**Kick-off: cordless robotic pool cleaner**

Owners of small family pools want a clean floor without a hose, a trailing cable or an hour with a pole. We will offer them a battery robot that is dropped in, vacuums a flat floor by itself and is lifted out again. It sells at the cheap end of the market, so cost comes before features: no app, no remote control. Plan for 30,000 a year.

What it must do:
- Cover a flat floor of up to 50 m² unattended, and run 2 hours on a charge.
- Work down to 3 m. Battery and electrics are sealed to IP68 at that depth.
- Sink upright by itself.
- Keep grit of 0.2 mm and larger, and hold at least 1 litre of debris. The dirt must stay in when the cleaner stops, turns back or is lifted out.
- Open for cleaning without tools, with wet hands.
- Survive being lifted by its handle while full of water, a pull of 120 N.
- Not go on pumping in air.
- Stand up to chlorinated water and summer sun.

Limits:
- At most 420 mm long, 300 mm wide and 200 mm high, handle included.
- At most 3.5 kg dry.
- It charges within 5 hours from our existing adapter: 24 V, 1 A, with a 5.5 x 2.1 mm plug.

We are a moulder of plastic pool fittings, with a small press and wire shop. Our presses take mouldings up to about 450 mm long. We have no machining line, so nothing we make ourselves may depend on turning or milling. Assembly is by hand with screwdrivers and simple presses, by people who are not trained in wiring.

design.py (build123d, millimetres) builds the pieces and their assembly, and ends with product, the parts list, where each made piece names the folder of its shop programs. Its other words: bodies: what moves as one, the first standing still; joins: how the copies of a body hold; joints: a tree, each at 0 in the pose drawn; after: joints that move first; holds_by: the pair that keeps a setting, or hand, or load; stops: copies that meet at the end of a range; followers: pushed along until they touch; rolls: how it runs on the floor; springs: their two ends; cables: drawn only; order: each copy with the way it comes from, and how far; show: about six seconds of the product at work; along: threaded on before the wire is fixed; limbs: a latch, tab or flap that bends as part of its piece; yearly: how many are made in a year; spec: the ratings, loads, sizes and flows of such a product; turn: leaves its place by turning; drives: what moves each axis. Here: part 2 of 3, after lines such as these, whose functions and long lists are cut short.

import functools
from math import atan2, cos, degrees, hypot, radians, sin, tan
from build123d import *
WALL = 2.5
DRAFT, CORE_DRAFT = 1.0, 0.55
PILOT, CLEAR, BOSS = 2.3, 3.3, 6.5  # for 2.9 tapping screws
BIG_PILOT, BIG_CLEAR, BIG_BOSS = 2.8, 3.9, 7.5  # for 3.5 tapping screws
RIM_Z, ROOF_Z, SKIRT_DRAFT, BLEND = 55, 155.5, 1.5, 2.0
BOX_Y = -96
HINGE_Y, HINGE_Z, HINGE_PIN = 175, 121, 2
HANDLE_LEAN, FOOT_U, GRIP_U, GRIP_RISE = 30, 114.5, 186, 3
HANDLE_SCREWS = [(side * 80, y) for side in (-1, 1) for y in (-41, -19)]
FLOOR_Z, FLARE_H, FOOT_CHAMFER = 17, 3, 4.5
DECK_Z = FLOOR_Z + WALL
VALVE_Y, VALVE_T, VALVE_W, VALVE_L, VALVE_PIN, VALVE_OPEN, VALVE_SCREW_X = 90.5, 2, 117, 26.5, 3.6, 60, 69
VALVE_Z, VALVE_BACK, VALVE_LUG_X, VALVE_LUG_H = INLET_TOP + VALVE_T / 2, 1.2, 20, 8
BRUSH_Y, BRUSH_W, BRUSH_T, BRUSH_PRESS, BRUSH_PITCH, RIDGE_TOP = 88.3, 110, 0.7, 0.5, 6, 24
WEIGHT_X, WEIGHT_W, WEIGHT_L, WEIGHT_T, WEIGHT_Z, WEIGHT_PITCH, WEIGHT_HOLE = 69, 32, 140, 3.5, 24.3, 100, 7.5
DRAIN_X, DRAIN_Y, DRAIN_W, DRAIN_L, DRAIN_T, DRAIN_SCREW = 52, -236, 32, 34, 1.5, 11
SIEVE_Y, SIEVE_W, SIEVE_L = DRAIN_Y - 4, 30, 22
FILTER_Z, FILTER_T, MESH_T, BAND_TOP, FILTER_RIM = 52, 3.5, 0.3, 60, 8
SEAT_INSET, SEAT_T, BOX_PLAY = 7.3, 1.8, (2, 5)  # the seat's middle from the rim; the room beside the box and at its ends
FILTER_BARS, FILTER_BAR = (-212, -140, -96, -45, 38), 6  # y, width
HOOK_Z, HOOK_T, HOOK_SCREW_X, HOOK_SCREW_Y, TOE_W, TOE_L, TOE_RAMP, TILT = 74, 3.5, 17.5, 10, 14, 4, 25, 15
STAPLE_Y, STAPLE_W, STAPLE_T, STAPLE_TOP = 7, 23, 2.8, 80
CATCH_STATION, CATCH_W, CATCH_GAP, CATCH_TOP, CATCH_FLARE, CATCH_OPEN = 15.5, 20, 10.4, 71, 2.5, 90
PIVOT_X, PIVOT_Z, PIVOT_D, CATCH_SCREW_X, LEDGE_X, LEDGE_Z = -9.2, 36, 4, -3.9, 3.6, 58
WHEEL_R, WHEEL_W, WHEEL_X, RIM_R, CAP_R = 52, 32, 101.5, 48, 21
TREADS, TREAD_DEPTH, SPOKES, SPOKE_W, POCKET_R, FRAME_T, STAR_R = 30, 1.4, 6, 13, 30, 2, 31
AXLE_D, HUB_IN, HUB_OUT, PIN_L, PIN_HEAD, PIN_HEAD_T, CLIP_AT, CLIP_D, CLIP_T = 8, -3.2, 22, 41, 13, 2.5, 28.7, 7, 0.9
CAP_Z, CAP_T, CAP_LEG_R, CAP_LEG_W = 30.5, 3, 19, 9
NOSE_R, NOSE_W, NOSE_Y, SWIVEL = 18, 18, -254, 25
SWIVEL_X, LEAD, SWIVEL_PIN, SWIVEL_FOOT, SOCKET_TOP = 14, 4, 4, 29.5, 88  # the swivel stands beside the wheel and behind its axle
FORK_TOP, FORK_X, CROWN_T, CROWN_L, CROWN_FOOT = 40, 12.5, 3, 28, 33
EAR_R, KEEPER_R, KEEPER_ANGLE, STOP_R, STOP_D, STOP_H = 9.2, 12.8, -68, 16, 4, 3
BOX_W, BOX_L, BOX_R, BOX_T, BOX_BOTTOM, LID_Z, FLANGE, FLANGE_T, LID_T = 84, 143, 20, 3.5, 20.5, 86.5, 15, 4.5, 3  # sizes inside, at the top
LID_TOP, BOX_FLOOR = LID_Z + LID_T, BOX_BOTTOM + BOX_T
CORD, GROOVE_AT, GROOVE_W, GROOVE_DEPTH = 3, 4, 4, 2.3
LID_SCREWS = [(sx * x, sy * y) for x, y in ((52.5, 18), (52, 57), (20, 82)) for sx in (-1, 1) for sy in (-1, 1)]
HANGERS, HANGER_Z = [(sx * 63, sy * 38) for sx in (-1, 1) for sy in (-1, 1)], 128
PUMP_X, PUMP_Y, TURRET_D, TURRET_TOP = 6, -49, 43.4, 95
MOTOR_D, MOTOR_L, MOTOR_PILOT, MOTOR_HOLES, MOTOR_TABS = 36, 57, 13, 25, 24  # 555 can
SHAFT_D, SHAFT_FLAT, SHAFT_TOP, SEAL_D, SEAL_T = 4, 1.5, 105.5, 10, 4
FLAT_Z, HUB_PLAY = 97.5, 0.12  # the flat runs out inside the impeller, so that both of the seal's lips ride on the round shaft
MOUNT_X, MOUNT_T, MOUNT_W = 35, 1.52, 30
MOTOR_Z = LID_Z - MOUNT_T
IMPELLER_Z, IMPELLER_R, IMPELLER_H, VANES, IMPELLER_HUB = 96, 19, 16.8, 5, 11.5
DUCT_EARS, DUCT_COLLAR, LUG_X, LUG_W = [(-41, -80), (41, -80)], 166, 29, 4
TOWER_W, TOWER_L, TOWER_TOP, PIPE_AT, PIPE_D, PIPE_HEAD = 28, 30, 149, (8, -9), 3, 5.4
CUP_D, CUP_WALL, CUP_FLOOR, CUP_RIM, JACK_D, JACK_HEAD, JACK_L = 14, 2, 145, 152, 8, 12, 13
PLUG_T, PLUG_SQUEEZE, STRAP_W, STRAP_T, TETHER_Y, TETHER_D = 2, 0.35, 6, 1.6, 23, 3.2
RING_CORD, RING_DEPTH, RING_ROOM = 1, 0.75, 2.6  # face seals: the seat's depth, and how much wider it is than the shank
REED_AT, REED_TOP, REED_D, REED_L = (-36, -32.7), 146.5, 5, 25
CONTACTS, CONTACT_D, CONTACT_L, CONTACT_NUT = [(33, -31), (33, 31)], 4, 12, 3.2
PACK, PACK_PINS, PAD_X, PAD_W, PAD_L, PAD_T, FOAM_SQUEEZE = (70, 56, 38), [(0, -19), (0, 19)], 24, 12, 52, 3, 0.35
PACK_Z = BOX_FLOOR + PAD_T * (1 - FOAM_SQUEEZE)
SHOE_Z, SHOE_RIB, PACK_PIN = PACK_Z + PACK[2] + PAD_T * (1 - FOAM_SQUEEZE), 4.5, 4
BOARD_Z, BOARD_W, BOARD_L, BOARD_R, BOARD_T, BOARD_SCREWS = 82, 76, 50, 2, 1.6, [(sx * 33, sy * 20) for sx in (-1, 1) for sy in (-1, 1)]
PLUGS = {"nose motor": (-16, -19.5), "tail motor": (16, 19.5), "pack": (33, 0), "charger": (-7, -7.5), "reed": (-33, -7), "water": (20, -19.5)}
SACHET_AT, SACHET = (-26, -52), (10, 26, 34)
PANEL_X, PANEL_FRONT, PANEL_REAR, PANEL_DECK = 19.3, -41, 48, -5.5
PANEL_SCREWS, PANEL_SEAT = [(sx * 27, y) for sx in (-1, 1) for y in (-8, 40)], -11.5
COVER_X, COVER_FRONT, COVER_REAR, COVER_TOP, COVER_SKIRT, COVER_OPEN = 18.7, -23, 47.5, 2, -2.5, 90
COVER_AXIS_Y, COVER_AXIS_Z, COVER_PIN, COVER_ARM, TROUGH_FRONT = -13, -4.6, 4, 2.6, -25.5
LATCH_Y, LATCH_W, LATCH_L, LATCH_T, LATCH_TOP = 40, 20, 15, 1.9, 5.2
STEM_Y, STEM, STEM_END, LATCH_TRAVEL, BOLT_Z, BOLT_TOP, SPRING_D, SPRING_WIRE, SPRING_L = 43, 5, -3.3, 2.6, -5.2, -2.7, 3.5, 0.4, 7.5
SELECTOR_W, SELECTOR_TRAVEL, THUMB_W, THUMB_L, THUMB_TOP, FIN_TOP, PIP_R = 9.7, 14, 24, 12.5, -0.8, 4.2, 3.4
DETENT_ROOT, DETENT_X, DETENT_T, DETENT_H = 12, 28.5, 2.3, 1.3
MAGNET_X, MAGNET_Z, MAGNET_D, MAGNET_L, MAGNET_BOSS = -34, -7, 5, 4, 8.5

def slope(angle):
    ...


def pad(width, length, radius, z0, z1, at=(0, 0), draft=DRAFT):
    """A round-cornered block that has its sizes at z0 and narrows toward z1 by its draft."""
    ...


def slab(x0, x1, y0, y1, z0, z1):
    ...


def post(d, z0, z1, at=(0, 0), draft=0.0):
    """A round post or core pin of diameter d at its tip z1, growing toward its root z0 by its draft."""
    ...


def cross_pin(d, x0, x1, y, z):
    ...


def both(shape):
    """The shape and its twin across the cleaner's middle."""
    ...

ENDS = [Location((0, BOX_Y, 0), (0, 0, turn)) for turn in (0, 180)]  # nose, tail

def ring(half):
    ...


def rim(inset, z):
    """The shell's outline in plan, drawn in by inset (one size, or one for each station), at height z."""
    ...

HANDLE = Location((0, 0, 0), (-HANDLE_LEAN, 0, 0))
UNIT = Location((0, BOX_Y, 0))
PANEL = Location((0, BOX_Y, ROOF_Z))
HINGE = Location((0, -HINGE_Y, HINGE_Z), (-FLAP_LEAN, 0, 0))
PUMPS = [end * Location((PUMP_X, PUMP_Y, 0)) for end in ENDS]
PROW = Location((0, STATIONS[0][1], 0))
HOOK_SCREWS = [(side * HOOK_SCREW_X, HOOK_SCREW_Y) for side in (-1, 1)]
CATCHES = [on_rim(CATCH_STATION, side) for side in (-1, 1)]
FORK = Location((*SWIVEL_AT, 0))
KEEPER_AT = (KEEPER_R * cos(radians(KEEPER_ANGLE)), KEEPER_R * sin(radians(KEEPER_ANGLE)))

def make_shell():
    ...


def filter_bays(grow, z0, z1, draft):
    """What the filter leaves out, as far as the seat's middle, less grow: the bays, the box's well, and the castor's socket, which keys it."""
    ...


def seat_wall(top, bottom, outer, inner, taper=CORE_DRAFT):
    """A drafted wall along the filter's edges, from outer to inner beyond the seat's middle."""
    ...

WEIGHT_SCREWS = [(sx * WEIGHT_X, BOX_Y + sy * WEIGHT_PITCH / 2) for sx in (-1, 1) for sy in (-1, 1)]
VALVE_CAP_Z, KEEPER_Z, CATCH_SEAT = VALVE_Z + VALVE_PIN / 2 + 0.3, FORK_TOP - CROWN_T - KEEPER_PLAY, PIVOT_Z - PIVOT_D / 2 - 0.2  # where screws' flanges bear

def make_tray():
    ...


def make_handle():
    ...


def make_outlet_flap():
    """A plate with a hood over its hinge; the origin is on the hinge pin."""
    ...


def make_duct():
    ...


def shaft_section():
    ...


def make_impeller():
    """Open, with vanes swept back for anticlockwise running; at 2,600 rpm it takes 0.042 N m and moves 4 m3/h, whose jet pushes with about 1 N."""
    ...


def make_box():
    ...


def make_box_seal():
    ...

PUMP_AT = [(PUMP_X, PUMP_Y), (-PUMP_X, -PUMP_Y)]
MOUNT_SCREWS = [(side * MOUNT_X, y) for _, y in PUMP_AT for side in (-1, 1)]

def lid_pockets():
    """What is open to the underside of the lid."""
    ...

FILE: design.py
def make_lid():
    blind = [(at, LID_Z) for at in MOUNT_SCREWS] + [(at, BOARD_Z) for at in BOARD_SCREWS]  # no screw pierces the lid
    with BuildPart() as lid:
        with BuildSketch(Plane.XY.offset(LID_Z)):
            RectangleRounded(BOX_W + 2 * FLANGE, BOX_L + 2 * FLANGE, BOX_R + FLANGE)
            with Locations(*HANGERS):
                Circle(10)
        extrude(amount=LID_T, taper=DRAFT)
        add([pad(TOWER_W, TOWER_L, 4 + WALL, LID_Z + 1, TOWER_TOP, draft=0.8), post(REED_D + 4.5, LID_Z + 1, REED_TOP, REED_AT, 0.55)]
            + [post(TURRET_D, LID_Z + 1, TURRET_TOP, at, DRAFT) for at in PUMP_AT] + [post(13, LID_Z + 1, HANGER_Z, at, DRAFT) for at in HANGERS])
        add(post(CUP_D + 2 * CUP_WALL, TOWER_TOP - 1, CUP_RIM, draft=DRAFT))  # the cup that takes the socket and its rubber plug
        add([post(CUP_D - 0.06, CUP_RIM, CUP_FLOOR, draft=CORE_DRAFT), post(CUP_D, CUP_RIM, CUP_RIM - 0.7, draft=30)], mode=Mode.SUBTRACT)
        with BuildSketch(Plane.XY.offset(LID_Z)):  # the lip that enters the box, and two ribs
            RectangleRounded(BOX_W - 0.6, BOX_L - 0.6, BOX_R - 0.3)
            RectangleRounded(BOX_W - 4.2, BOX_L - 4.2, BOX_R - 2.1, mode=Mode.SUBTRACT)
            with GridLocations(0, TOWER_L - 2, 1, 2):
                Rectangle(BOX_W - 2, 1.8)
        extrude(amount=-2.8)
        add([post(BOSS, LID_Z + 1, BOARD_Z, at, DRAFT) for at in BOARD_SCREWS] + [post(BOSS, LID_Z + 1, z + 10.6, at, DRAFT) for at, z in blind])
        add([post(PACK_PIN, LID_Z + 1, SHOE_Z + WALL, at, 0.6) for at in PACK_PINS])
        add(lid_pockets(), mode=Mode.SUBTRACT)
        for at in PUMP_AT:  # one boss holds the shaft's seal and centres the motor's nose under it
            add(post(MOTOR_PILOT + 4.4, TURRET_TOP - 1, LID_Z + 0.3, at, DRAFT))
            with Locations((*at, TURRET_TOP)):
                CounterBoreHole(SHAFT_D / 2 + 0.4, SEAL_D / 2 - 0.1, SEAL_T, 8)
            add([post(SEAL_D - 0.2, TURRET_TOP, TURRET_TOP - 0.5, at, 30), post(MOTOR_PILOT + 0.1, LID_Z, MOTOR_Z + 4.8, at),
                 post(MOTOR_PILOT, LID_Z + 0.3, LID_Z + 1.1, at, 30), post(SHAFT_D + 0.7, MOTOR_Z + 4.8, MOTOR_Z + 5.4, at, 45)], mode=Mode.SUBTRACT)
        add([post(PILOT, z, z + 8.8, at) for at, z in blind]
            + [post(CLEAR, LID_Z, LID_TOP, at) for at in LID_SCREWS] + [post(BIG_CLEAR, HANGER_Z - 4, HANGER_Z, at) for at in HANGERS]
            + [post(PIPE_D + 0.1, TOWER_TOP - 4, TOWER_TOP, PIPE_AT)], mode=Mode.SUBTRACT)
        for d, z, at in [(JACK_D, CUP_FLOOR, (0, 0)), *((CONTACT_D, LID_TOP, at) for at in CONTACTS)]:  # each with the seat of an O-ring
            add([post(d + 0.2, z - LID_T, z, at), post(d + RING_ROOM, z - RING_DEPTH, z, at)], mode=Mode.SUBTRACT)
    return lid.part


MOUNT_SIDE = [(-MOUNT_X - 4.3 - PUMP_X, 6), (-14, MOUNT_W / 2), (14, MOUNT_W / 2), (MOUNT_X + 4.3 - PUMP_X, 6)]
MOUNT_OUTLINE = [(x, -y) for x, y in MOUNT_SIDE] + MOUNT_SIDE[::-1]
MOUNT_HOLES = [(MOTOR_PILOT + 0.1, 0), *((3.2, side * MOTOR_HOLES / 2) for side in (-1, 1)), *((3.6, side * MOUNT_X - PUMP_X) for side in (-1, 1))]  # d, x
CORNER = 4  # of stamped plates


def make_motor_plate():
    with BuildPart() as plate:
        with BuildSketch() as outline:
            Polygon(*MOUNT_OUTLINE, align=None)
            fillet(outline.vertices(), CORNER)
            for d, x in MOUNT_HOLES:
                with Locations((x, 0)):
                    Circle(d / 2, mode=Mode.SUBTRACT)
        extrude(amount=MOUNT_T)
    return plate.part


def make_weight():
    """Sinks the air in the sealed box, and keeps the cleaner upright."""
    with BuildPart() as weight:
        with BuildSketch():
            RectangleRounded(WEIGHT_W, WEIGHT_L, CORNER)
            with GridLocations(0, WEIGHT_PITCH, 1, 2):
                Circle(WEIGHT_HOLE / 2, mode=Mode.SUBTRACT)
        extrude(amount=WEIGHT_T)
    return weight.part


def make_board():
    """It hangs under the lid with its parts down."""
    with BuildPart() as board:
        with BuildSketch():
            RectangleRounded(BOARD_W, BOARD_L, BOARD_R)
            for d, (x, y) in BOARD_HOLES:
                with Locations((x, y)):
                    Circle(d / 2, mode=Mode.SUBTRACT)
        extrude(amount=BOARD_T)
    return board.part


BOARD_HOLES = [*((3.2, at) for at in BOARD_SCREWS), *((PACK_PIN + 1, at) for at in PACK_PINS)]
PIPE_L = TOWER_TOP - BOARD_Z - 2


def make_light_pipe():
    """Its head is welded all round to the tower beside the socket, and is read with the cover open."""
    with BuildPart() as pipe:
        with BuildSketch(Plane.XZ):
            Polygon((0, -PIPE_L), (PIPE_D / 2, -PIPE_L), (PIPE_D / 2, 0), (PIPE_HEAD / 2, 0), (PIPE_HEAD / 2, 1.2), (PIPE_HEAD / 2 - 0.3, 1.5), (0, 1.5), align=None)
        revolve(axis=Axis.Z)
    return pipe.part


def pin_profile(d, length, head, head_t, groove=None):
    """A headed pin as r, z, its shank toward -z; groove: from, to, diameter."""
    neck = [(d / 2, -groove[1]), (groove[2] / 2, -groove[1]), (groove[2] / 2, -groove[0]), (d / 2, -groove[0])] if groove else []
    return [(0, -length), (0.42 * d, -length), (d / 2, 0.08 * d - length), *neck, (d / 2, 0), (head / 2, 0),
            (head / 2, 0.75 * head_t), (head / 2 - 0.25 * head_t, head_t), (0, head_t)]


def headed(*sizes):
    with BuildPart() as pin:
        with BuildSketch(Plane.XZ):
            Polygon(*pin_profile(*sizes), align=None)
        revolve(axis=Axis.Z)
    return pin.part


PIN_GROOVE = (CLIP_AT, CLIP_AT + CLIP_T + 0.05, CLIP_D)


def make_wheel_pin():
    return headed(AXLE_D, PIN_L, PIN_HEAD, PIN_HEAD_T, PIN_GROOVE)


NOSE_CLIP_AT = 2 * FORK_X + 0.5
NOSE_PIN, NOSE_GROOVE = (AXLE_D, NOSE_CLIP_AT + 3.5, 11, 1.5), (NOSE_CLIP_AT, NOSE_CLIP_AT + CLIP_T + 0.05, CLIP_D)


def make_nose_axle():
    """It slips through the fork, and a clip keeps it in."""
    return headed(*NOSE_PIN, NOSE_GROOVE)


FLAP_PIN_L = 72  # the sides of the outlet keep it in
SWIVEL_PIN_L, SWIVEL_POINT = SOCKET_TOP - WALL - SWIVEL_FOOT, 1.2


def wire_pin(d, length, point):
    with BuildPart() as pin:
        Cylinder(d / 2, length, align=(Align.CENTER, Align.CENTER, Align.MIN))
        chamfer(pin.edges().filter_by(GeomType.CIRCLE), point)
    return pin.part


def make_flap_pin():
    return wire_pin(HINGE_PIN, FLAP_PIN_L, HINGE_PIN / 10)


def make_swivel_pin():
    """The fork is moulded round its foot. The nose stands on its point, so that it turns lightly."""
    return wire_pin(SWIVEL_PIN, SWIVEL_PIN_L, SWIVEL_POINT)


@functools.cache
def filter_outline(inset):
    """The filter's plan, drawn in from the outer edge of its seat."""
    grow = SEAT_T / 2 - inset
    with BuildSketch() as plan:
        add(Face(ring(rim(SEAT_INSET - grow, 0))))
        add([bay.faces().sort_by(Axis.Z)[0] for bay in filter_bays(grow, 0, 1, 0)], mode=Mode.SUBTRACT)
    return plan.sketch


def make_mesh():
    """Welded under the frame, which presses it on the seat. Woven polypropylene with 180 micron openings, drawn as a plain sheet"""
    with BuildPart() as mesh:
        extrude(filter_outline(0), amount=MESH_T, dir=(0, 0, 1))
    return mesh.part


def make_drain_mesh():
    """Keeps the dirt in while the water runs out. The filter's cloth, drawn as a plain sheet"""
    with BuildPart() as mesh:
        with BuildSketch():
            RectangleRounded(SIEVE_W, SIEVE_L, CORNER)
        extrude(amount=MESH_T)
    return mesh.part


@functools.cache
def make_filter_frame():
    """Shell and box bear on the bands that stand over its seat."""
    with BuildPart() as frame:
        with BuildSketch(Plane.XY.offset(MESH_T)):
            add(filter_outline(0))
            with BuildSketch(mode=Mode.SUBTRACT):  # the windows
                add(filter_outline(FILTER_RIM))
                Rectangle(FILTER_BAR, 600, mode=Mode.SUBTRACT)
                with Locations(*[(0, y) for y in FILTER_BARS]):
                    Rectangle(300, FILTER_BAR, mode=Mode.SUBTRACT)
        extrude(amount=FILTER_T - MESH_T, dir=(0, 0, 1))
        add(seat_wall(BAND_TOP - FILTER_Z, FILTER_T - 0.5, SEAT_T / 2 - 0.4, -SEAT_T / 2 - 0.4, 2))
    return frame.part


def make_inlet_flap():
    """The origin is on its pins; two upright lugs stop it on ribs of the tray."""
    with BuildPart() as flap:
        with BuildSketch():
            with Locations((0, (VALVE_BACK - VALVE_L) / 2)):
                RectangleRounded(VALVE_W, VALVE_L + VALVE_BACK, 1.5)
        extrude(amount=VALVE_T / 2, both=True)
        add(both(cross_pin(VALVE_PIN, VALVE_W / 2 - 7, VALVE_SCREW_X - 3.7, 0, 0)))
        add(both(pad(5, 2.4, 0, VALVE_T / 2, VALVE_LUG_H, (VALVE_LUG_X, VALVE_BACK - 1.2), 0.6)))
        with BuildSketch(Plane.XY.offset(VALVE_T / 2)):
            with Locations((0, -VALVE_L / 2)):
                with GridLocations(0, 16, 1, 2):
                    Rectangle(VALVE_W - 8, 1.4)
                with GridLocations(26, 0, 5, 1):
                    Rectangle(1.4, 16)
        extrude(amount=1.6)
    return flap.part


BRUSH_H, BRUSH_ROOT = RIDGE_TOP - WALL + BRUSH_PRESS, RIDGE_TOP - WALL - FLOOR_Z


def make_brush():
    """A beaded spine that is pushed into the tray, and a thin blade slit into fingers, which bend on the floor and drag with under 0.1 N."""
    with BuildPart() as brush:
        with BuildSketch():
            Rectangle(BRUSH_W, BRUSH_H, align=(Align.CENTER, Align.MAX))
            with Locations((0, -BRUSH_H)):
                with GridLocations(BRUSH_PITCH, 0, BRUSH_W // BRUSH_PITCH - 1, 1):
                    SlotOverall(2 * (BRUSH_H - BRUSH_ROOT - 0.5), 1.6, rotation=90, mode=Mode.SUBTRACT)
        extrude(amount=BRUSH_T / 2, both=True)
        with BuildSketch():
            Rectangle(BRUSH_W + 0.8, BRUSH_ROOT, align=(Align.CENTER, Align.MAX))
        extrude(amount=1.5, both=True)
        with BuildSketch():
            with Locations((0, -BRUSH_ROOT / 2)):
                Rectangle(BRUSH_W + 1.3, 1)
        extrude(amount=1.75, both=True)
    return brush.part


def make_drain_flap():
    """Suction holds it shut; the water's weight opens it when the cleaner is lifted."""
    with BuildPart() as flap:
        with BuildSketch():
            RectangleRounded(DRAIN_W, DRAIN_L, CORNER)
            with Locations((0, DRAIN_SCREW)):
                Circle(CLEAR / 2, mode=Mode.SUBTRACT)
        extrude(amount=DRAIN_T)
    return flap.part


def catch_profile():
    """Arm, plate, finger tab and hook as x, z; the first five points are the side that looks outward."""
    inner, outer, top, r = LEDGE_X + 0.2, LEDGE_X + 0.2 + WALL, LEDGE_Z + 3, PIVOT_D / 2
    rise = 0.2 * (inner - PIVOT_X) / (-2.5 - PIVOT_X)
    return [(outer - 1.5, PIVOT_Z - r - rise), (outer, PIVOT_Z - r + 1.2), (outer, top - 1), (outer + CATCH_FLARE, CATCH_TOP - 0.6), (outer + CATCH_FLARE - 0.6, CATCH_TOP),
            (inner + CATCH_FLARE + 0.2, CATCH_TOP - 0.1), (inner, top), (0, top - 0.1), (0, LEDGE_Z + 0.6), (0.6, LEDGE_Z + 0.03), (inner, LEDGE_Z),
            (inner, PIVOT_Z + r + rise), (PIVOT_X, PIVOT_Z + r), (PIVOT_X, PIVOT_Z - r)]


def catch_window():
    """The room between a catch's arms."""
    with BuildPart() as window:
        with BuildSketch(Plane.YZ.offset(PIVOT_X)):
            with Locations((0, PIVOT_Z - 2)):
                Rectangle(CATCH_GAP, PIVOT_D + 5.6)
        extrude(amount=25, taper=-0.6)
    return window.part.solid()


def make_catch():
    """A buckle whose pivot lies inside its hook: it springs 0.9 over the shell's ledge, load draws it shut, and once opened it hangs clear."""
    with BuildPart() as catch:
        with BuildSketch(Plane.XZ):
            Polygon(*catch_profile(), align=None)
        extrude(amount=CATCH_W, both=True)
        add(catch_window(), mode=Mode.SUBTRACT)
        with BuildSketch(Plane.XZ):
            with Locations((PIVOT_X, PIVOT_Z)):
                Circle(PIVOT_D / 2)
        extrude(amount=CATCH_W, both=True)
        with BuildSketch(Plane.YZ.offset(10)):
            with Locations((0, CATCH_TOP + 0.3)):
                RectangleRounded(CATCH_W, 60, 7, align=(Align.CENTER, Align.MAX))
        extrude(amount=-25, taper=0.6, mode=Mode.INTERSECT)
    return catch.part


def make_nose_hook():
    """Its toe stands high over the rim, so that it swings out of the tray's staple as the shell's tail is lifted."""
    low, face, tip = HOOK_Z - HOOK_T, STAPLE_Y - 0.3, STAPLE_Y - 0.3 + TOE_L
    with BuildPart() as hook:
        add(pad(2 * HOOK_SCREW_X + 6, 2.4, 0.5, HOOK_Z, HOOK_Z - 11, (0, face - 1.2), 0.6))
        add([pad(9, 9.5, 2, HOOK_Z, low, (x, y - 0.75)) for x, y in HOOK_SCREWS])
        with BuildPart():
            with BuildSketch(Plane.YZ):
                Polygon((face - 1, low), (tip - 0.5, low), (tip, low + 0.5), (tip, HOOK_Z - TOE_L * slope(TOE_RAMP)), (face, HOOK_Z), (face - 1, HOOK_Z), align=None)
            extrude(amount=TOE_W, both=True)
            with BuildSketch(Plane.XY.offset(HOOK_Z)):  # the toe narrows, to find the staple
                Polygon((-TOE_W / 2, face - 1), (TOE_W / 2, face - 1), (TOE_W / 2, face + 1.5), (TOE_W / 2 - 2, tip + 0.1), (2 - TOE_W / 2, tip + 0.1), (-TOE_W / 2, face + 1.5), align=None)
            extrude(amount=-HOOK_T, mode=Mode.INTERSECT)
        add([post(CLEAR, low, HOOK_Z, at) for at in HOOK_SCREWS], mode=Mode.SUBTRACT)
    return hook.part


WHEEL_MID = WHEEL_W / 2
WEB = (WHEEL_MID - WALL / 2, WHEEL_MID + WALL / 2)


def make_wheel():
    """A web with a rim, a bearing sleeve, the cap's seat in a six-pointed star, and six framed pockets; z points outward."""
    bore, edge, lean = AXLE_D / 2 + 0.12, WHEEL_W - 0.5, slope(DRAFT) * WHEEL_MID
    inner, outer = (bore + abs(z - WHEEL_MID) * slope(CORE_DRAFT) for z in (HUB_IN, HUB_OUT))
    half = radians(180 / SPOKES)

    def pocket(inset):
        near, side = POCKET_R + 1.5 * inset, SPOKE_W / 2 + inset
        corners = [(x, x * tan(half) - side / cos(half)) for x in (near, RIM_R + 8)]
        return [*((x, -y) for x, y in corners), *corners[::-1]]

    with BuildPart() as wheel:
        with BuildSketch(Plane.XZ):
            Polygon((bore, WHEEL_MID), (inner, HUB_IN + 0.5), (inner + 0.5, HUB_IN), (6.7, HUB_IN), (7, WEB[0]), (RIM_R - 2.5, WEB[0]), (RIM_R - 2.5 + lean, 0.5), (RIM_R - lean, 0.5),
                    (RIM_R, WHEEL_MID), (RIM_R - lean, edge), (RIM_R - 2.5 + lean, edge), (RIM_R - 2.5, WEB[1]),
                    (CAP_R + 3, WEB[1]), (CAP_R + 3 - lean, edge), (CAP_R + 0.2, edge), (CAP_R + 0.2, CAP_Z), (CAP_R - 0.8, CAP_Z), (CAP_R - 0.8 - lean, WEB[1]),
                    (7, WEB[1]), (6.85, HUB_OUT), (outer + 0.4, HUB_OUT), (outer, HUB_OUT - 0.4), align=None)
        revolve(axis=Axis.Z)
        with BuildPart() as frames:
            for inset, taper, mode in ((-0.2, DRAFT, Mode.ADD), (FRAME_T, -DRAFT, Mode.SUBTRACT)):
                with BuildSketch(Plane.XY.offset(WEB[1])):
                    with PolarLocations(0, SPOKES, 180 / SPOKES):
                        Polygon(*pocket(inset), align=None)
                extrude(amount=edge - 0.3 - WEB[1], taper=taper, mode=mode)
            with BuildSketch(Plane.XY.offset(WEB[1])):  # a gusset in each pocket
                with PolarLocations(RIM_R - 4, SPOKES, 180 / SPOKES):
                    Rectangle(8, 1.8)
            extrude(amount=10, taper=DRAFT)
            add(post(2 * RIM_R - 2.5, 0, WHEEL_W), mode=Mode.INTERSECT)
        with BuildPart():  # the star
            for tip, taper, mode in ((STAR_R, DRAFT, Mode.ADD), (STAR_R - 2.8, -DRAFT, Mode.SUBTRACT)):
                with BuildSketch(Plane.XY.offset(WEB[1])):
                    Polygon(*[tuple(Vector(tip - 8 * (k % 2), 0).rotate(Axis.Z, k * 180 / SPOKES))[:2] for k in range(2 * SPOKES)], align=None)
                extrude(amount=edge - 0.3 - WEB[1], taper=taper, mode=mode)
            add(post(2 * CAP_R + 2, 0, WHEEL_W), mode=Mode.SUBTRACT)
        with BuildSketch(Plane.XY.offset(WEB[0])):  # ribs on the inner side
            with PolarLocations(RIM_R / 2 + 2.2, SPOKES, 180 / SPOKES):
                Rectangle(RIM_R - 7.5, 1.9)
        extrude(amount=-11, taper=DRAFT)
        with BuildSketch(Plane.XY.offset(WEB[0])):  # windows for the cap's legs
            with PolarLocations(CAP_LEG_R - 1.7, 2):
                Rectangle(3.7, CAP_LEG_W + 0.6)
        extrude(amount=WALL, mode=Mode.SUBTRACT)
    return wheel.part


def make_tyre():
    """Two staggered rows of tread blocks, moulded on to the crowned rim."""
    lean = slope(DRAFT) * WHEEL_MID
    with BuildPart() as tyre:
        with BuildSketch(Plane.XZ) as section:
            Polygon((RIM_R - lean, 0.5), (RIM_R, 0), (WHEEL_R - 0.5, 0), (WHEEL_R, WHEEL_MID), (WHEEL_R - 0.5, WHEEL_W), (RIM_R, WHEEL_W),
                    (RIM_R - lean, WHEEL_W - 0.5), (RIM_R, WHEEL_MID), align=None)
            fillet([v for v in section.vertices() if abs(v.X - WHEEL_R + 0.5) < 0.01], 3)
        revolve(axis=Axis.Z)
        for z, way, start in ((WHEEL_W, -1, 0), (0, 1, 180 / TREADS)):
            with BuildSketch(Plane.XY.offset(z)):
                with PolarLocations(WHEEL_R - TREAD_DEPTH - 0.9, TREADS, start):
                    Polygon((0, -1.9), (4, -3.6), (4, 3.6), (0, 1.9), align=None)
            extrude(amount=way * (WHEEL_MID - 0.8), taper=3.4, mode=Mode.SUBTRACT)
    return tyre.part


def make_hub_cap():
    """A slotted dome; two legs snap behind the wheel's web."""
    hook, r = WEB[0] - 0.1, CAP_LEG_R
    with BuildPart() as cap:
        with BuildSketch(Plane.XZ):
            with BuildLine():
                crown = TangentArc((0, CAP_Z + CAP_T), (CAP_R - 0.6, CAP_Z + 1.9), tangent=(1, 0))
                Polyline(crown @ 1, (CAP_R, CAP_Z + 1.3), (CAP_R, CAP_Z), (0, CAP_Z), crown @ 0)
            make_face()
        revolve(axis=Axis.Z)
        with BuildPart():
            with BuildSketch(Plane.XZ):
                Polygon((r - 2.1, CAP_Z), (r - 1.6, hook - 3), (r - 0.7, hook - 3), (r + 0.7, hook - 0.6), (r + 0.75, hook), (r, hook), (r, CAP_Z), align=None)
                mirror(about=Plane.YZ)
            extrude(amount=CAP_LEG_W, both=True)
            add(pad(60, CAP_LEG_W + 0.4, 0, CAP_Z, hook - 4), mode=Mode.INTERSECT)
        with BuildSketch(Plane.XY.offset(CAP_Z + CAP_T)):
            with PolarLocations(8, 1, 117):
                SlotOverall(22, 2)
        extrude(amount=-1.4, mode=Mode.SUBTRACT)
    return cap.part


def make_fork():
    """Its origin is on the swivel's axis, at the floor. The wheel runs beside the axis, so its drag swings the fork to a curve ahead and back to straight astern."""
    crown, middle = FORK_TOP - CROWN_T, (-SWIVEL_X, -LEAD)
    with BuildPart() as fork:
        with BuildSketch(Plane.YZ.offset(-SWIVEL_X)):
            with BuildLine():
                foot = CenterArc((-LEAD, NOSE_R), AXLE_D / 2 + 3, 205, 130)
                side = [(CROWN_L / 2 - 0.15, CROWN_FOOT), (CROWN_L / 2, FORK_TOP)]
                Polyline(foot @ 1, *[(y - LEAD, z) for y, z in side], *[(-y - LEAD, z) for y, z in side[::-1]], foot @ 0)
            make_face()
        extrude(amount=FORK_X + 1, both=True)
        add(pad(2 * FORK_X + 0.4, 60, 0, FORK_TOP, 0, middle, 0.6), mode=Mode.INTERSECT)
        add(pad(NOSE_W + 0.4, CROWN_L - 2 * WALL, 0, crown, 0, middle, -0.6), mode=Mode.SUBTRACT)  # leaves a flange along each edge of the crown
        add(pad(NOSE_W + 0.4 + 2 * (crown - CROWN_FOOT) * slope(0.6), 60, 0, CROWN_FOOT, 0, middle, -0.6), mode=Mode.SUBTRACT)
        with BuildSketch(Plane.XY.offset(crown)):  # the ear under which a screw's flange keeps it in
            Circle(EAR_R)
            with Locations((-3, -2)):
                Rectangle(20, 20, align=(Align.MIN, Align.MAX), mode=Mode.INTERSECT)
        extrude(amount=CROWN_T)
        add([post(SWIVEL_PIN + 4.8, FORK_TOP, SWIVEL_FOOT - WALL, draft=0.6), post(STOP_D, FORK_TOP, FORK_TOP + STOP_H, (-STOP_R, 0))])
        add([Pos(0, 0, SWIVEL_FOOT) * make_swivel_pin(), cross_pin(AXLE_D + 0.2, -40, 10, -LEAD, NOSE_R)], mode=Mode.SUBTRACT)
    return fork.part


def make_nose_wheel():
    half, bore = NOSE_W / 2, AXLE_D / 2 + 0.15
    with BuildPart() as wheel:
        with BuildSketch(Plane.XZ):
            with BuildLine():
                tread = ThreePointArc((NOSE_R - 2.6, half - 0.6), (NOSE_R - 0.65, half / 2), (NOSE_R, 0))
                Polyline(tread @ 1, (bore, 0), (bore + half * slope(CORE_DRAFT), half - 0.4), (bore + 0.5, half), (bore + 2.3, half), (bore + 2.5, 1.25), (NOSE_R - 4, 1.25), (NOSE_R - 3.8, half - 0.6), tread @ 0)
            make_face()
        revolve(axis=Axis.Z)
        mirror(about=Plane.XY)
    return wheel.part


SELECTOR_Y = REED_AT[1]
TROUGH_Z = COVER_AXIS_Z + COVER_FRONT - COVER_AXIS_Y - 0.4
TROUGH_REAR = COVER_AXIS_Y + COVER_AXIS_Z - COVER_TOP + WALL  # the open cover's front lies against it


def detent_tooth(x, y, grow=0.0):
    """The selector's tooth, standing on y; with grow, its notch."""
    half = DETENT_H + 0.2 + grow
    return [(x - half, y), (x + half, y), (x + 0.2, y + DETENT_H + grow), (x - 0.2, y + DETENT_H + grow)]


def surround_sinks(wall=0.0):
    """The cover's trough, the pockets of its arms, and a cup for the latch's screw; with wall, their outside."""
    top, inner = PANEL_DECK - wall, COVER_X - COVER_ARM - 0.3
    sinks = [(2 * PANEL_X - 0.4, TROUGH_REAR - TROUGH_FRONT, TROUGH_Z, (0, (TROUGH_FRONT + TROUGH_REAR) / 2)), (7, 10, BOLT_Z - 2.4, (0, STEM_Y - 1)),
             *((PANEL_X - 0.2 - inner, 9, COVER_AXIS_Z - 4.7, (side * (PANEL_X - 0.2 + inner) / 2, COVER_AXIS_Y - 1)) for side in (-1, 1))]
    return [pad(width + 2 * wall, length + 2 * wall, wall / 2, z - wall, top, at, -DRAFT) for width, length, z, at in sinks]


def surround_pockets():
    """What is open to the top and reaches below the deck; the last two are the seats of the cover's pins."""
    seat = pad(4, COVER_PIN + 0.25, 0, COVER_AXIS_Z - COVER_PIN / 2 - 0.1, PANEL_DECK, (PANEL_X + 0.9, COVER_AXIS_Y), 0)
    return surround_sinks() + [post(BOSS + 0.6, PANEL_DECK, PANEL_SEAT, at, DRAFT) for at in PANEL_SCREWS] + both(seat)

def make_surround():
    under, track = PANEL_DECK - WALL, SELECTOR_W / 2 + 0.25
    with BuildPart() as surround:
        with BuildSketch(Plane.XY.offset(under)):
            with Locations((0, (PANEL_FRONT + PANEL_REAR) / 2 + 2.5)):
                RectangleRounded(2 * PANEL_X + 6.6, PANEL_REAR - PANEL_FRONT + 7.6, 2)
            with Locations((0, SELECTOR_Y)):
                RectangleRounded(92, 2 * track + 6.4, 2)
            with Locations(*PANEL_SCREWS):
                Circle(7)
            with Locations((0, COVER_AXIS_Y - 4)):  # bears the open cover
                Rectangle(66, 26)
        extrude(amount=WALL)
        with BuildSketch(Plane.XY.offset(PANEL_DECK)):  # walls up to the roof
            with Locations(*[(side * (PANEL_X + 1.45), 12) for side in (-1, 1)]):
                Rectangle(2.5, 78)
            with Locations((0, PANEL_REAR + 4)):
                Rectangle(2 * PANEL_X + 3, 2.4)
            with Locations((0, SELECTOR_Y + track)):
                Rectangle(85, 1.7, align=(Align.CENTER, Align.MIN))
            with Locations((33.5, SELECTOR_Y + track)):
                Rectangle(24, 2.6, align=(Align.CENTER, Align.MIN))
            with Locations((0, SELECTOR_Y - track)):
                Rectangle(72, 2.4, align=(Align.CENTER, Align.MAX))
            with Locations((0, COVER_AXIS_Y)):  # seats of the cover's pins
                Rectangle(60, COVER_PIN + 0.25, mode=Mode.SUBTRACT)
            for shift in (0, SELECTOR_TRAVEL):
                Polygon(*detent_tooth(DETENT_X + shift, SELECTOR_Y + SELECTOR_W / 2, 0.15), align=None, mode=Mode.SUBTRACT)
        extrude(amount=-PANEL_DECK - WALL)
        with BuildPart():  # the bar at the front of the window, with its raised ends
            add(pad(2 * PANEL_X - 0.3, 20, 2.85, PANEL_DECK, 1.3, (0, PANEL_FRONT + 10.15)))
            add([pad(60, 30, 0, PANEL_DECK, 2, (0, SELECTOR_Y - track + 15), -DRAFT), pad(22, 30, 0, 0.3, 2, (0, SELECTOR_Y), -60)], mode=Mode.SUBTRACT)
        add([pad(3.4, 1.6, 0, PANEL_DECK, COVER_SKIRT, (side * (PANEL_X - 1.3), 30)) for side in (-1, 1)])  # the shut cover lies on these
        add(surround_sinks(1.8) + [post(11.2, under, PANEL_SEAT - WALL, at, DRAFT) for at in PANEL_SCREWS])
        add(surround_pockets(), mode=Mode.SUBTRACT)
        add([post(CLEAR, PANEL_SEAT, PANEL_SEAT - WALL, at) for at in PANEL_SCREWS], mode=Mode.SUBTRACT)
        with BuildSketch(Plane.XY.offset(under)):
            RectangleRounded(TOWER_W - 1.2, TOWER_L - 1.2, 5.9)
            with Locations((0, TETHER_Y)):
                Circle(TETHER_D / 2 + 0.1)
            with Locations((MAGNET_X + SELECTOR_TRAVEL / 2, SELECTOR_Y)):  # its ends stop the selector
                SlotOverall(SELECTOR_TRAVEL + MAGNET_BOSS + 0.1, MAGNET_BOSS + 0.4)
        extrude(amount=WALL, mode=Mode.SUBTRACT)
    return surround.part


def make_selector():
    """Drawn at AUTO, with its magnet over the reed switch; OFF lies toward +x."""
    low, edge = PANEL_DECK + 0.1, SELECTOR_W / 2
    x0, x1 = MAGNET_X - MAGNET_BOSS / 2 - 0.5, DETENT_X - 1.5
    with BuildPart() as selector:
        with BuildSketch(Plane.XY.offset(low)):
            with Locations(((x0 + x1) / 2, 0)):
                RectangleRounded(x1 - x0, SELECTOR_W, 0.5)
            with Locations((DETENT_ROOT + 10, edge - DETENT_T - 0.8)):  # frees the detent's arm
                SlotOverall(20, 1.6, mode=Mode.SUBTRACT)
            with Locations((DETENT_X + 1.8, edge)):
                Rectangle(6, DETENT_T, align=(Align.MAX, Align.MAX))
            Polygon(*detent_tooth(DETENT_X, edge), align=None)
        extrude(amount=-WALL - 0.2 - low)
        middle = THUMB_L / 2 - edge
        add([slab(-(THUMB_W + SELECTOR_TRAVEL) / 2, (THUMB_W - SELECTOR_TRAVEL) / 2, -edge, edge, -WALL - 0.2, THUMB_TOP),
             slab(-(THUMB_W + SELECTOR_TRAVEL) / 2, (THUMB_W - SELECTOR_TRAVEL) / 2, edge, THUMB_L - edge, 0.2 - WALL, THUMB_TOP),
             pad(3, THUMB_L - 0.4, 1.2, THUMB_TOP, FIN_TOP, (0, middle), 3), post(MAGNET_BOSS, low, MAGNET_Z - 1, (MAGNET_X, 0))])
        with Locations((0, middle, THUMB_TOP - 0.5)):  # the pip at the fin's foot
            Sphere(PIP_R, 0, align=None)
        add(pad(THUMB_W - 4, SELECTOR_W - 4, 1, low, THUMB_TOP - 2, (-SELECTOR_TRAVEL / 2, 0)), mode=Mode.SUBTRACT)
        add(post(MAGNET_D + 0.15, 0, MAGNET_Z, (MAGNET_X, 0)), mode=Mode.SUBTRACT)  # the roof shuts the magnet in
    return selector.part


def cover_arm(thickness):
    """It carries a pin, and leans outward by its draft."""
    under = COVER_TOP - WALL
    drop = (under - COVER_AXIS_Z) / cos(radians(DRAFT))
    with BuildPart() as arm:
        with BuildSketch(Plane((COVER_X, COVER_AXIS_Y, under), x_dir=(0, 1, 0), z_dir=(1, 0, slope(DRAFT)))):
            Polygon((-COVER_PIN / 2, -drop), (COVER_PIN / 2, -drop), (6, 0), (-4, 0), align=None)
        extrude(amount=thickness, dir=(1, 0, 0))
    return arm.part.solid()


def make_cover():
    under, length, middle = COVER_TOP - WALL, COVER_REAR - COVER_FRONT, (COVER_FRONT + COVER_REAR) / 2
    slot_rear = STEM_Y + STEM / 2
    with BuildPart() as cover:
        add(pad(2 * COVER_X, length, 1.5, under, COVER_TOP, (0, middle), 0))
        chamfer(cover.edges().group_by(Axis.Z)[-1], 1.2)
        add(pad(2 * COVER_X - 10, 4, 1.5, COVER_TOP - 1.3, COVER_TOP, (0, COVER_FRONT - 1.5), -65), mode=Mode.SUBTRACT)  # the bevel behind the selector
        with BuildSketch(Plane.XY.offset(under)):  # skirts, and the housing of the latch
            with Locations(*[(side * (COVER_X - 1), COVER_AXIS_Y) for side in (-1, 1)]):
                Rectangle(2, COVER_REAR - COVER_AXIS_Y - 1.5, align=(Align.CENTER, Align.MIN))
            with Locations((0, COVER_REAR)):
                Rectangle(10, 17, align=(Align.CENTER, Align.MAX))
        extrude(amount=COVER_SKIRT - under)
        add(both(cover_arm(-COVER_ARM)) + both(cross_pin(COVER_PIN, COVER_X - COVER_ARM + 0.2, PANEL_X + WALL, COVER_AXIS_Y, COVER_AXIS_Z)))
        add(pad(4.6, 27, 1.5, COVER_TOP, COVER_TOP + 1.8, (0, 11), 20))
        slot = STEM + LATCH_TRAVEL
        add([pad(STEM + 0.4, slot, 0, COVER_SKIRT, COVER_TOP, (0, slot_rear - slot / 2), -0.6),
             pad(SPRING_D + 0.4, SPRING_L, 0, COVER_SKIRT, COVER_TOP, (0, slot_rear - STEM - SPRING_L / 2), -0.6)], mode=Mode.SUBTRACT)
    return cover.part


def nail_slot():
    """For a fingernail, under the latch's ridge."""
    with BuildPart() as slot:
        with BuildSketch(Plane.XZ.offset(LATCH_L / 2 - LATCH_Y - 2)):
            with Locations((0, COVER_TOP + 1.5)):
                Rectangle(11, 1.1)
        extrude(amount=6, taper=-DRAFT)
    return slot.part.solid()


def make_latch():
    low, front = COVER_TOP + 0.1, LATCH_Y - LATCH_L / 2
    with BuildPart() as latch:
        add(pad(LATCH_W, LATCH_L, 1.5, low, low + LATCH_T, (0, LATCH_Y)))
        chamfer(latch.edges().group_by(Axis.Z)[-1], 0.6)
        with BuildSketch(Plane.YZ):  # the ridge
            Polygon((front + 0.1, low + 0.5), (front + 7, low + 0.5), (front + 7, low + LATCH_T), (front + 3.5, LATCH_TOP), (front + 0.6, LATCH_TOP), (front + 0.15, LATCH_TOP - 0.5), align=None)
        extrude(amount=LATCH_W / 2 - 3, both=True)
        add(nail_slot(), mode=Mode.SUBTRACT)
        add(pad(STEM, STEM, 0, low, STEM_END, (0, STEM_Y), 0.6))
        add(post(1.7, STEM_END, low + 0.1, (0, STEM_Y)), mode=Mode.SUBTRACT)
    return latch.part


def make_latch_bolt():
    """Screwed under the latch; its bevelled nose slides beneath the roof."""
    front, nose, bevel = STEM_Y - STEM / 2 - SPRING_L - 1, PANEL_REAR + 1.7, 1.9
    with BuildPart() as bolt:
        with BuildSketch(Plane.YZ):
            Polygon((front, BOLT_Z), (nose - bevel, BOLT_Z), (nose, BOLT_Z + bevel), (nose, BOLT_TOP - 0.2), (nose - 0.6, BOLT_TOP), (front, BOLT_TOP), align=None)
        extrude(amount=5.5, both=True)
        add([pad(STEM + 0.1, STEM + 0.1, 0, STEM_END, 0, (0, STEM_Y), 0), post(2.5, BOLT_Z, 0, (0, STEM_Y))], mode=Mode.SUBTRACT)
    return bolt.part


def disc(d, height, bore=0.0):
    with BuildPart() as part:
        with BuildSketch():
            Circle(d / 2)
            if bore:
                Circle(bore / 2, mode=Mode.SUBTRACT)
        extrude(amount=height)
    return part.part


def make_latch_spring():
    return disc(SPRING_D, SPRING_L, SPRING_D - 2 * SPRING_WIRE)


def make_port_seal():
    """A tethered plug. Its two ribs seal in the lid's cup, whatever the cover does, and water in its hollow presses them out. z counts from the cup's rim."""
    r, rib, foot, deck = CUP_D / 2 - 0.2, CUP_D / 2 + PLUG_SQUEEZE, -4.5, ROOF_Z + PANEL_DECK - CUP_RIM
    ribs = [point for z in (foot + 1.7, foot + 3.2) for point in ((r, z - 0.7), (rib, z - 0.15), (rib, z + 0.15), (r, z + 0.55))]
    with BuildPart() as plug:
        with BuildSketch():  # flange, pull tab and strap
            Circle(CUP_D / 2 + CUP_WALL)
            for x, y, turn in ((-5, 0, 0), (0, TETHER_Y / 2, 90)):
                with Locations((x, y)):
                    SlotCenterToCenter(TETHER_Y if turn else 14, STRAP_W, rotation=turn)
            Circle(r - PLUG_T + 0.5, mode=Mode.SUBTRACT)
        extrude(amount=STRAP_T)
        with BuildSketch(Plane.XZ):
            Polygon((0, foot), (r - 0.6, foot), (r, foot + 0.6), *ribs, (r, 0), (r - PLUG_T + 0.5, 0), (r - PLUG_T + 0.4, foot + 1.1), (0, foot + 1.1), align=None)
        revolve(axis=Axis.Z)
        with BuildSketch(Plane.XZ.offset(-TETHER_Y)):  # the stud that snaps into the surround
            neck, barb = TETHER_D / 2, deck - WALL - 0.1
            Polygon((0, 0), (0, barb - 2.5), (neck - 0.6, barb - 2.5), (neck + 0.7, barb - 0.4), (neck + 0.7, barb), (neck, barb), (neck, deck), (neck + 1, deck), (neck + 1, 0), align=None)
        revolve(axis=Axis((0, TETHER_Y, 0), (0, 0, 1)))
    return plug.part


def make_battery_shoe():
    """The lid's two pins press it, with foam between, across all three rows of cells."""
    width, top = 2 * PAD_W + 3, WALL + SHOE_RIB
    with BuildPart() as shoe:
        add(pad(width, PAD_L + 2, CORNER, 0, WALL))
        add([pad(1.6, PAD_L - 2, 0, 1, top - 1), *(pad(width - 5, 1.6, 0, 1, top - 2, at) for at in PACK_PINS), *(post(PACK_PIN + 3.6, 1, top, at, DRAFT) for at in PACK_PINS)])
        add([hole for at in PACK_PINS for hole in (post(PACK_PIN - 0.08, top, WALL, at, 0.6), post(PACK_PIN - 0.1, top, top - 0.5, at, 45))], mode=Mode.SUBTRACT)
    return shoe.part


def make_battery_pad():
    with BuildPart() as foam:
        with BuildSketch():
            RectangleRounded(PAD_W, PAD_L, CORNER)
        extrude(amount=PAD_T)
    return foam.part


# Bought parts

def screw(d, length, head, height, pointed=True, flange=0.0):
    """A pan head with a cross recess."""
    tip = [(0.1 * d, -length), (d / 2, 0.8 * d - length)] if pointed else [(0.38 * d, -length), (d / 2, 0.12 * d - length)]
    collar = [(flange / 2, 0), (flange / 2, 0.7), (head / 2, 0.7)] if flange else [(head / 2, 0)]
    with BuildPart() as part:
        with BuildSketch(Plane.XZ):
            Polygon((0, -length), *tip, (d / 2, 0), *collar, (head / 2, 0.55 * height), (0.32 * head, height), (0, height), align=None)
        revolve(axis=Axis.Z)
        with BuildSketch(Plane.XY.offset(height)):
            Rectangle(0.5 * head, 0.12 * head)
            Rectangle(0.12 * head, 0.5 * head)
        extrude(amount=-0.55 * height, mode=Mode.SUBTRACT)
    return part.part


def make_clip():
    with BuildPart() as clip:
        with BuildSketch():
            Circle(CLIP_D)
            Circle(CLIP_D / 2, mode=Mode.SUBTRACT)
            Polygon((0, -3), (2, -3), (8, -3.3), (8, 3.3), (2, 3), (0, 3), align=None, mode=Mode.SUBTRACT)
        extrude(amount=CLIP_T)
    return clip.part


def make_motor():
    """Its maker solders the leads to its tabs."""
    with BuildPart() as can:
        Cylinder(MOTOR_D / 2, MOTOR_L, align=(Align.CENTER, Align.CENTER, Align.MAX))
        chamfer(can.edges().filter_by(GeomType.CIRCLE), 1)
        add([post(MOTOR_PILOT, 0, 4.5), post(MOTOR_PILOT, -MOTOR_L, -MOTOR_L - 3)])
        with Locations((-MOTOR_TABS / 2, 0, -MOTOR_L), (MOTOR_TABS / 2, 0, -MOTOR_L)):
            Box(2.8, 0.5, 3, align=(Align.CENTER, Align.CENTER, Align.MAX))
        add([post(SHAFT_D + 0.06, 5, -MOTOR_L)] + [post(3, 0, -5, (side * MOTOR_HOLES / 2, 0)) for side in (-1, 1)], mode=Mode.SUBTRACT)
    return can.part


def make_motor_shaft():
    top, flat = SHAFT_TOP - MOTOR_Z, FLAT_Z - MOTOR_Z
    with BuildPart() as shaft:
        add(post(SHAFT_D, 0.1 - MOTOR_L, flat))
        with BuildSketch(Plane.XY.offset(flat)):
            add(shaft_section())
        extrude(amount=top - flat)
        with BuildSketch(Plane.XZ):  # a ramp at the flat's foot and a chamfer at the end spare the seal's lips
            Polygon((SHAFT_FLAT, flat), (SHAFT_D / 2 + 0.1, flat - 1.6), (SHAFT_D / 2 + 0.1, flat), align=None)
        extrude(amount=SHAFT_D, both=True, mode=Mode.SUBTRACT)
        add(post(SHAFT_D - 0.8, -MOTOR_L, top, draft=20), mode=Mode.INTERSECT)
        add(post(2, top, top - 6), mode=Mode.SUBTRACT)
    return shaft.part


def make_shaft_seal():
    bore = SHAFT_D / 2 - 0.1
    with BuildPart() as seal:
        with BuildSketch(Plane.XZ):
            Polygon((bore + 0.4, 0), (SEAL_D / 2, 0), (SEAL_D / 2, SEAL_T), (bore + 0.4, SEAL_T), (bore, SEAL_T - 0.6), (bore, SEAL_T - 1),
                    (bore + 0.6, SEAL_T / 2), (bore, 1), (bore, 0.6), align=None)
        revolve(axis=Axis.Z)
    return seal.part


def make_jack():
    with BuildPart() as jack:
        with BuildSketch(Plane.XZ):
            Polygon((0, -JACK_L), (3.25, -JACK_L), (3.25, -8), (JACK_D / 2, -8), (JACK_D / 2, 0), (JACK_HEAD / 2, 0), (JACK_HEAD / 2, 2), (2.85, 2), (2.85, -7), (1, -7), (1, 0.5), (0, 0.5), align=None)
        revolve(axis=Axis.Z)
    return jack.part


def nut(d, flats, height):
    with BuildPart() as part:
        with BuildSketch():
            RegularPolygon(flats / 2, 6, major_radius=False)
            Circle(d / 2, mode=Mode.SUBTRACT)
        extrude(amount=height)
    return part.part


def o_ring(bore):
    with BuildPart() as part:
        Torus((bore + RING_CORD) / 2, RING_CORD / 2)
    return part.part


def brick(size, radius):
    with BuildPart() as part:
        Box(*size, align=(Align.CENTER, Align.CENTER, Align.MIN))
        fillet(part.edges().filter_by(Axis.X), radius)
    return part.part


def up(x, y, z):
    """The place of a screw that is driven upward."""
    return Location((x, y, z), (180, 0, 0))


WHEELS = [Location((side * WHEEL_X, 0, WHEEL_R), (0, side * 90, 0)) for side in (-1, 1)]
VALVES = [end * Location((0, -VALVE_Y, VALVE_Z)) for end in ENDS]
NOSE = Location((0, NOSE_Y, NOSE_R), (0, -90, 0))
SELECTOR = PANEL * Location((0, SELECTOR_Y, 0))

if __name__ == "__main__":
    tap, tap_long, tap_big = screw(2.9, 9.5, 5.5, 2.4), screw(2.9, 13, 5.5, 2.4), screw(3.5, 13, 6.6, 2.9)
    flanged, motor_screw, impeller_screw = screw(2.9, 8, 5.5, 2.6, flange=10), screw(3, 5, 5.6, 2.4, False), screw(2, 6, 4, 1.6, False)
    flap, flap_pin, duct, impeller, plate = make_outlet_flap(), make_flap_pin(), make_duct(), make_impeller(), make_motor_plate()
    motor, shaft, shaft_seal, catch = make_motor(), make_motor_shaft(), make_shaft_seal(), make_catch()
    contact, contact_seal, contact_nut = screw(CONTACT_D, CONTACT_L, 8, 3.1, False), o_ring(CONTACT_D), nut(CONTACT_D, 7, CONTACT_NUT)
    wheel, tyre, cap, wheel_pin, clip = make_wheel(), make_tyre(), make_hub_cap(), make_wheel_pin(), make_clip()
    valve, brush, drain, sieve, weight, foam = make_inlet_flap(), make_brush(), make_drain_flap(), make_drain_mesh(), make_weight(), make_battery_pad()
    assembly = Compound(children=[
        Location() * make_tray(),  # Tray-1
        Location() * make_shell(),  # Shell-1
        HANDLE * make_handle(),  # Handle-1
        *[HANDLE * up(*at, FOOT_U - WALL) * tap_big for at in HANDLE_SCREWS],  # Handle screw
        PROW * make_nose_hook(),  # Nose hook-1
        *[PROW * up(*at, HOOK_Z - HOOK_T) * tap_long for at in HOOK_SCREWS],  # Hook screw
        *[place * catch for place in CATCHES],  # Catch
        *[place * up(CATCH_SCREW_X, 0, CATCH_SEAT) * flanged for place in CATCHES],  # Catch screw
        *[place * wheel for place in WHEELS],  # Wheel
        *[place * tyre for place in WHEELS],  # Tyre
        *[place * cap for place in WHEELS],  # Hub cap
        *[place * Pos(0, 0, HUB_OUT + 0.2) * wheel_pin for place in WHEELS],  # Wheel pin
        *[place * Location((0, 0, HUB_OUT + 0.2 - CLIP_AT - CLIP_T - 0.02), (0, 0, turn)) * clip for place, turn in zip(WHEELS, (0, 180))],  # Wheel clip
        FORK * make_fork(),  # Fork-1
        FORK * Pos(0, 0, SWIVEL_FOOT) * make_swivel_pin(),  # Swivel pin-1
        FORK * up(*KEEPER_AT, KEEPER_Z) * flanged,  # Fork screw-1
        NOSE * make_nose_wheel(),  # Nose wheel-1
        NOSE * Pos(0, 0, FORK_X + 0.1) * make_nose_axle(),  # Nose axle-1
        NOSE * Pos(0, 0, FORK_X + 0.1 - NOSE_CLIP_AT - CLIP_T - 0.02) * clip,  # Nose clip-1
        *[place * valve for place in VALVES],  # Inlet flap
        *[end * Pos(side * VALVE_SCREW_X, -VALVE_Y, VALVE_CAP_Z) * flanged for end in ENDS for side in (-1, 1)],  # Inlet screw
        *[end * Location((0, -BRUSH_Y, RIDGE_TOP - WALL), (90, 0, 0)) * brush for end in ENDS],  # Brush
        *[Pos(side * DRAIN_X, DRAIN_Y, FLOOR_Z - DRAIN_T) * drain for side in (-1, 1)],  # Drain flap
        *[up(side * DRAIN_X, DRAIN_Y + DRAIN_SCREW, FLOOR_Z - 0.85 * DRAIN_T) * flanged for side in (-1, 1)],  # Drain screw
        *[Pos(side * DRAIN_X, SIEVE_Y, DECK_Z) * sieve for side in (-1, 1)],  # Drain mesh
        *[Pos(side * WEIGHT_X, BOX_Y, WEIGHT_Z) * weight for side in (-1, 1)],  # Sinking weight
        *[Pos(*at, WEIGHT_Z + WEIGHT_T) * flanged for at in WEIGHT_SCREWS],  # Weight screw
        Pos(0, 0, FILTER_Z) * make_filter_frame(),  # Filter frame-1
        Pos(0, 0, FILTER_Z) * make_mesh(),  # Filter mesh-1
        *[end * duct for end in ENDS],  # Duct
        *[end * up(*at, HANGER_Z - WALL) * tap for end in ENDS for at in DUCT_EARS],  # Duct screw
        *[end * HINGE * flap for end in ENDS],  # Outlet flap
        *[end * HINGE * Location((-FLAP_PIN_L / 2, 0, 0), (0, 90, 0)) * flap_pin for end in ENDS],  # Flap pin
        UNIT * make_box(),  # Box-1
        UNIT * Pos(0, 0, LID_Z - GROOVE_DEPTH / 2) * make_box_seal(),  # Box seal-1
        UNIT * make_lid(),  # Lid-1
        *[UNIT * Pos(*at, LID_TOP) * tap_long for at in LID_SCREWS],  # Lid screw
        *[UNIT * up(*at, HANGER_Z - WALL) * tap_big for at in HANGERS],  # Unit screw
        *[pump * Pos(0, 0, MOTOR_Z) * plate for pump in PUMPS],  # Motor plate
        *[UNIT * up(*at, MOTOR_Z) * tap for at in MOUNT_SCREWS],  # Plate screw
        *[pump * Pos(0, 0, MOTOR_Z) * motor for pump in PUMPS],  # Motor
        *[pump * Pos(0, 0, MOTOR_Z) * shaft for pump in PUMPS],  # Motor rotor
        *[pump * Pos(side * MOTOR_HOLES / 2, 0, LID_Z) * motor_screw for pump in PUMPS for side in (-1, 1)],  # Motor screw
        *[pump * Pos(0, 0, TURRET_TOP - SEAL_T) * shaft_seal for pump in PUMPS],  # Shaft seal
        *[pump * Pos(0, 0, IMPELLER_Z) * impeller for pump in PUMPS],  # Impeller
        *[pump * Pos(0, 0, IMPELLER_Z + IMPELLER_HUB) * impeller_screw for pump in PUMPS],  # Impeller screw
        UNIT * Location((0, 0, BOARD_Z), (0, 180, 0)) * make_board(),  # Board-1
        *[UNIT * up(*at, BOARD_Z - BOARD_T) * tap for at in BOARD_SCREWS],  # Board screw
        *[UNIT * Pos(side * x, 0, z) * foam for x, z in ((PAD_X, BOX_FLOOR), (PAD_W / 2 + 0.5, SHOE_Z - PAD_T)) for side in (-1, 1)],  # Battery pad
        UNIT * Pos(0, 0, SHOE_Z) * make_battery_shoe(),  # Battery shoe-1
        UNIT * Pos(0, 0, PACK_Z) * brick(PACK, 9),  # Battery-1
        UNIT * Pos(*SACHET_AT, BOX_FLOOR) * brick(SACHET, 3),  # Desiccant-1
        UNIT * Pos(0, 0, CUP_FLOOR) * make_jack(),  # Charging socket-1
        UNIT * Pos(0, 0, CUP_FLOOR - RING_DEPTH / 2) * o_ring(JACK_D),  # Socket seal-1
        UNIT * Pos(0, 0, CUP_FLOOR - WALL - 4) * nut(JACK_D, 13, 4),  # Socket nut-1
        UNIT * Pos(*PIPE_AT, TOWER_TOP) * make_light_pipe(),  # Light pipe-1
        UNIT * Pos(*REED_AT, REED_TOP - 2 - REED_L) * disc(REED_D, REED_L),  # Reed switch-1
        *[UNIT * Pos(*at, LID_TOP) * contact for at in CONTACTS],  # Water contact
        *[UNIT * Pos(*at, LID_TOP - RING_DEPTH / 2) * contact_seal for at in CONTACTS],  # Contact seal
        *[UNIT * Pos(*at, LID_Z - CONTACT_NUT) * contact_nut for at in CONTACTS],  # Contact nut
        PANEL * make_surround(),  # Surround-1
        *[PANEL * up(*at, PANEL_SEAT - WALL) * tap for at in PANEL_SCREWS],  # Surround screw
        SELECTOR * make_selector(),  # Selector-1
        SELECTOR * Pos(MAGNET_X, 0, MAGNET_Z) * disc(MAGNET_D, MAGNET_L),  # Magnet-1
        PANEL * make_cover(),  # Cover-1
        UNIT * Pos(0, 0, CUP_RIM) * make_port_seal(),  # Port seal-1
        PANEL * make_latch(),  # Latch-1
        PANEL * make_latch_bolt(),  # Latch bolt-1
        PANEL * up(0, STEM_Y, BOLT_Z) * screw(2.2, 6.5, 4.2, 1.8),  # Latch screw-1
        PANEL * Location((0, STEM_Y - STEM / 2, -0.2), (90, 0, 0)) * make_latch_spring(),  # Latch spring-1
    ])


def made(name, material, finish, **more):
    return {name: {"folder": name.lower().replace(" ", "_"), "material": material, "finish": finish, **more}}


def stainless(bought, *names, **more):
    return {name: {"bought": bought, "material": "stainless steel 316", "finish": "stainless steel", **more} for name in names}


def copies(name, *numbers):
    return [f"{name}-{n}" for n in numbers]


def point(place, x=0.0, y=0.0, z=0.0):
    return [round(v, 3) for v in (place * Location((x, y, z))).position]


def put(names, way=None, travel=0):
    names = [names] if isinstance(names, str) else names
    return {"put": names, "from": way, "travel": travel} if way else {"put": names}


def lead(d, colour, *points):
    """A wire inside the sealed box: each point is x, y, z and the way it runs there."""
    return {"d": d, "finish": f"{colour} plastic", "through": [["frame", point(UNIT, *p[:3]), list(p[3])] for p in points]}


UP, DOWN = (0, 0, 1), (0, 0, -1)
PAD_Z, RUN_Z, TAB_Z = BOARD_Z - BOARD_T, 69, MOTOR_Z - MOTOR_L - 2
BLUE, WHITE, BLACK = "#0a86d4 plastic", "#f2f1f1 plastic", "#1b1b1c plastic"
MOTOR_NAME = "brushed DC motor 555, 12 V 18 W, 2600 rpm, with thermal cut-out, leads and keyed 2-pin plug, 4 mm stainless shaft with chamfer, flat and tapped end"
HANDLE_WAY = [0, sin(radians(HANDLE_LEAN)), cos(radians(HANDLE_LEAN))]


def motor_leads(s, plug):
    """s is 1 at the nose and -1 at the tail."""
    x, y = plug
    near, far = s * (PUMP_X - MOTOR_TABS / 2), s * (PUMP_X + MOTOR_TABS / 2)
    return [lead(1.6, "red", (x - s * 1.25, y, PAD_Z, DOWN), (x - s * 1.25, y - s * 8, RUN_Z, (0, -s, 0)), (x - s * 1.25, -s * 37, 56, DOWN), (x - s * 1.25, -s * 41, 34, DOWN),
                 (near - s * 1.4, s * PUMP_Y, TAB_Z, (s, -0.4 * s, 0))),
            lead(1.6, "black", (x + s * 1.25, y, PAD_Z, DOWN), (x + s * 1.25, y - s * 7, RUN_Z, (0, -s, 0)), (x + s * 1.25, -s * 34.5, 56, DOWN), (x + s * 1.25, -s * 35, 34, DOWN),
                 (-s * 5, -s * 37, TAB_Z, (s, 0, 0)), (s * 9, -s * 38, TAB_Z, (s, 0, 0)), (far, s * (PUMP_Y + 0.25), TAB_Z, (0, -s, 0)))]


def pack_lead(k, d, colour):
    """Its loop lets the lid be lifted far enough to pull the plug."""
    (x, y), loop = PLUGS["pack"], 28 + 2 * k
    return lead(d, colour, (x, y + 2.5 * k, PAD_Z, DOWN), (loop, 15, RUN_Z, (0, 1, 0)), (loop, 44, RUN_Z, (0, 1, 0)), (loop, 60, 54, DOWN),
                (loop, 46, 40, (0, -1, 0)), (loop, PACK[1] / 2, PACK_Z + PACK[2] / 2, (0, -1, 0)))


def charger_lead(k, colour):
    """Its small plug passes the socket's hole and nut, and goes into the board's upper side; its slack lies in the tower."""
    x, y = PLUGS["charger"]
    return lead(1, colour, (0.75 * k, 0, CUP_FLOOR - JACK_L, DOWN), (0.75 * k - 5, 8, 119, DOWN), (x + 0.75 * k, y, 107, DOWN), (x + 0.75 * k, 7, 96, DOWN), (x + 0.75 * k, y, BOARD_Z, DOWN))


def reed_lead(k):
    x, y = PLUGS["reed"]
    return lead(1, "white", (REED_AT[0] + 0.8 * k, REED_AT[1], REED_TOP - 2 - REED_L, DOWN), (REED_AT[0] + 0.8 * k, REED_AT[1], PAD_Z, DOWN),
                (x - 1 + k, -20, RUN_Z, (0, 1, 0)), (x, y - k, PAD_Z, UP))


def water_leads():
    """Each ends in a ring tag under its contact's nut, and is drawn to the contact's tip without it"""
    (x, y), tip = PLUGS["water"], LID_TOP - CONTACT_L
    return [lead(1, "yellow", (*CONTACTS[0], tip, DOWN), (27, -26, RUN_Z + 1, (-1, 0.8, 0)), (x + 2, y, PAD_Z, UP)),
            lead(1, "yellow", (*CONTACTS[1], tip, DOWN), (39, 20, RUN_Z, (0, -1, 0)), (39, -4, RUN_Z, (0, -1, 0)), (27, -16, RUN_Z, (-1, -0.4, 0)), (x - 2, y, PAD_Z, UP))]
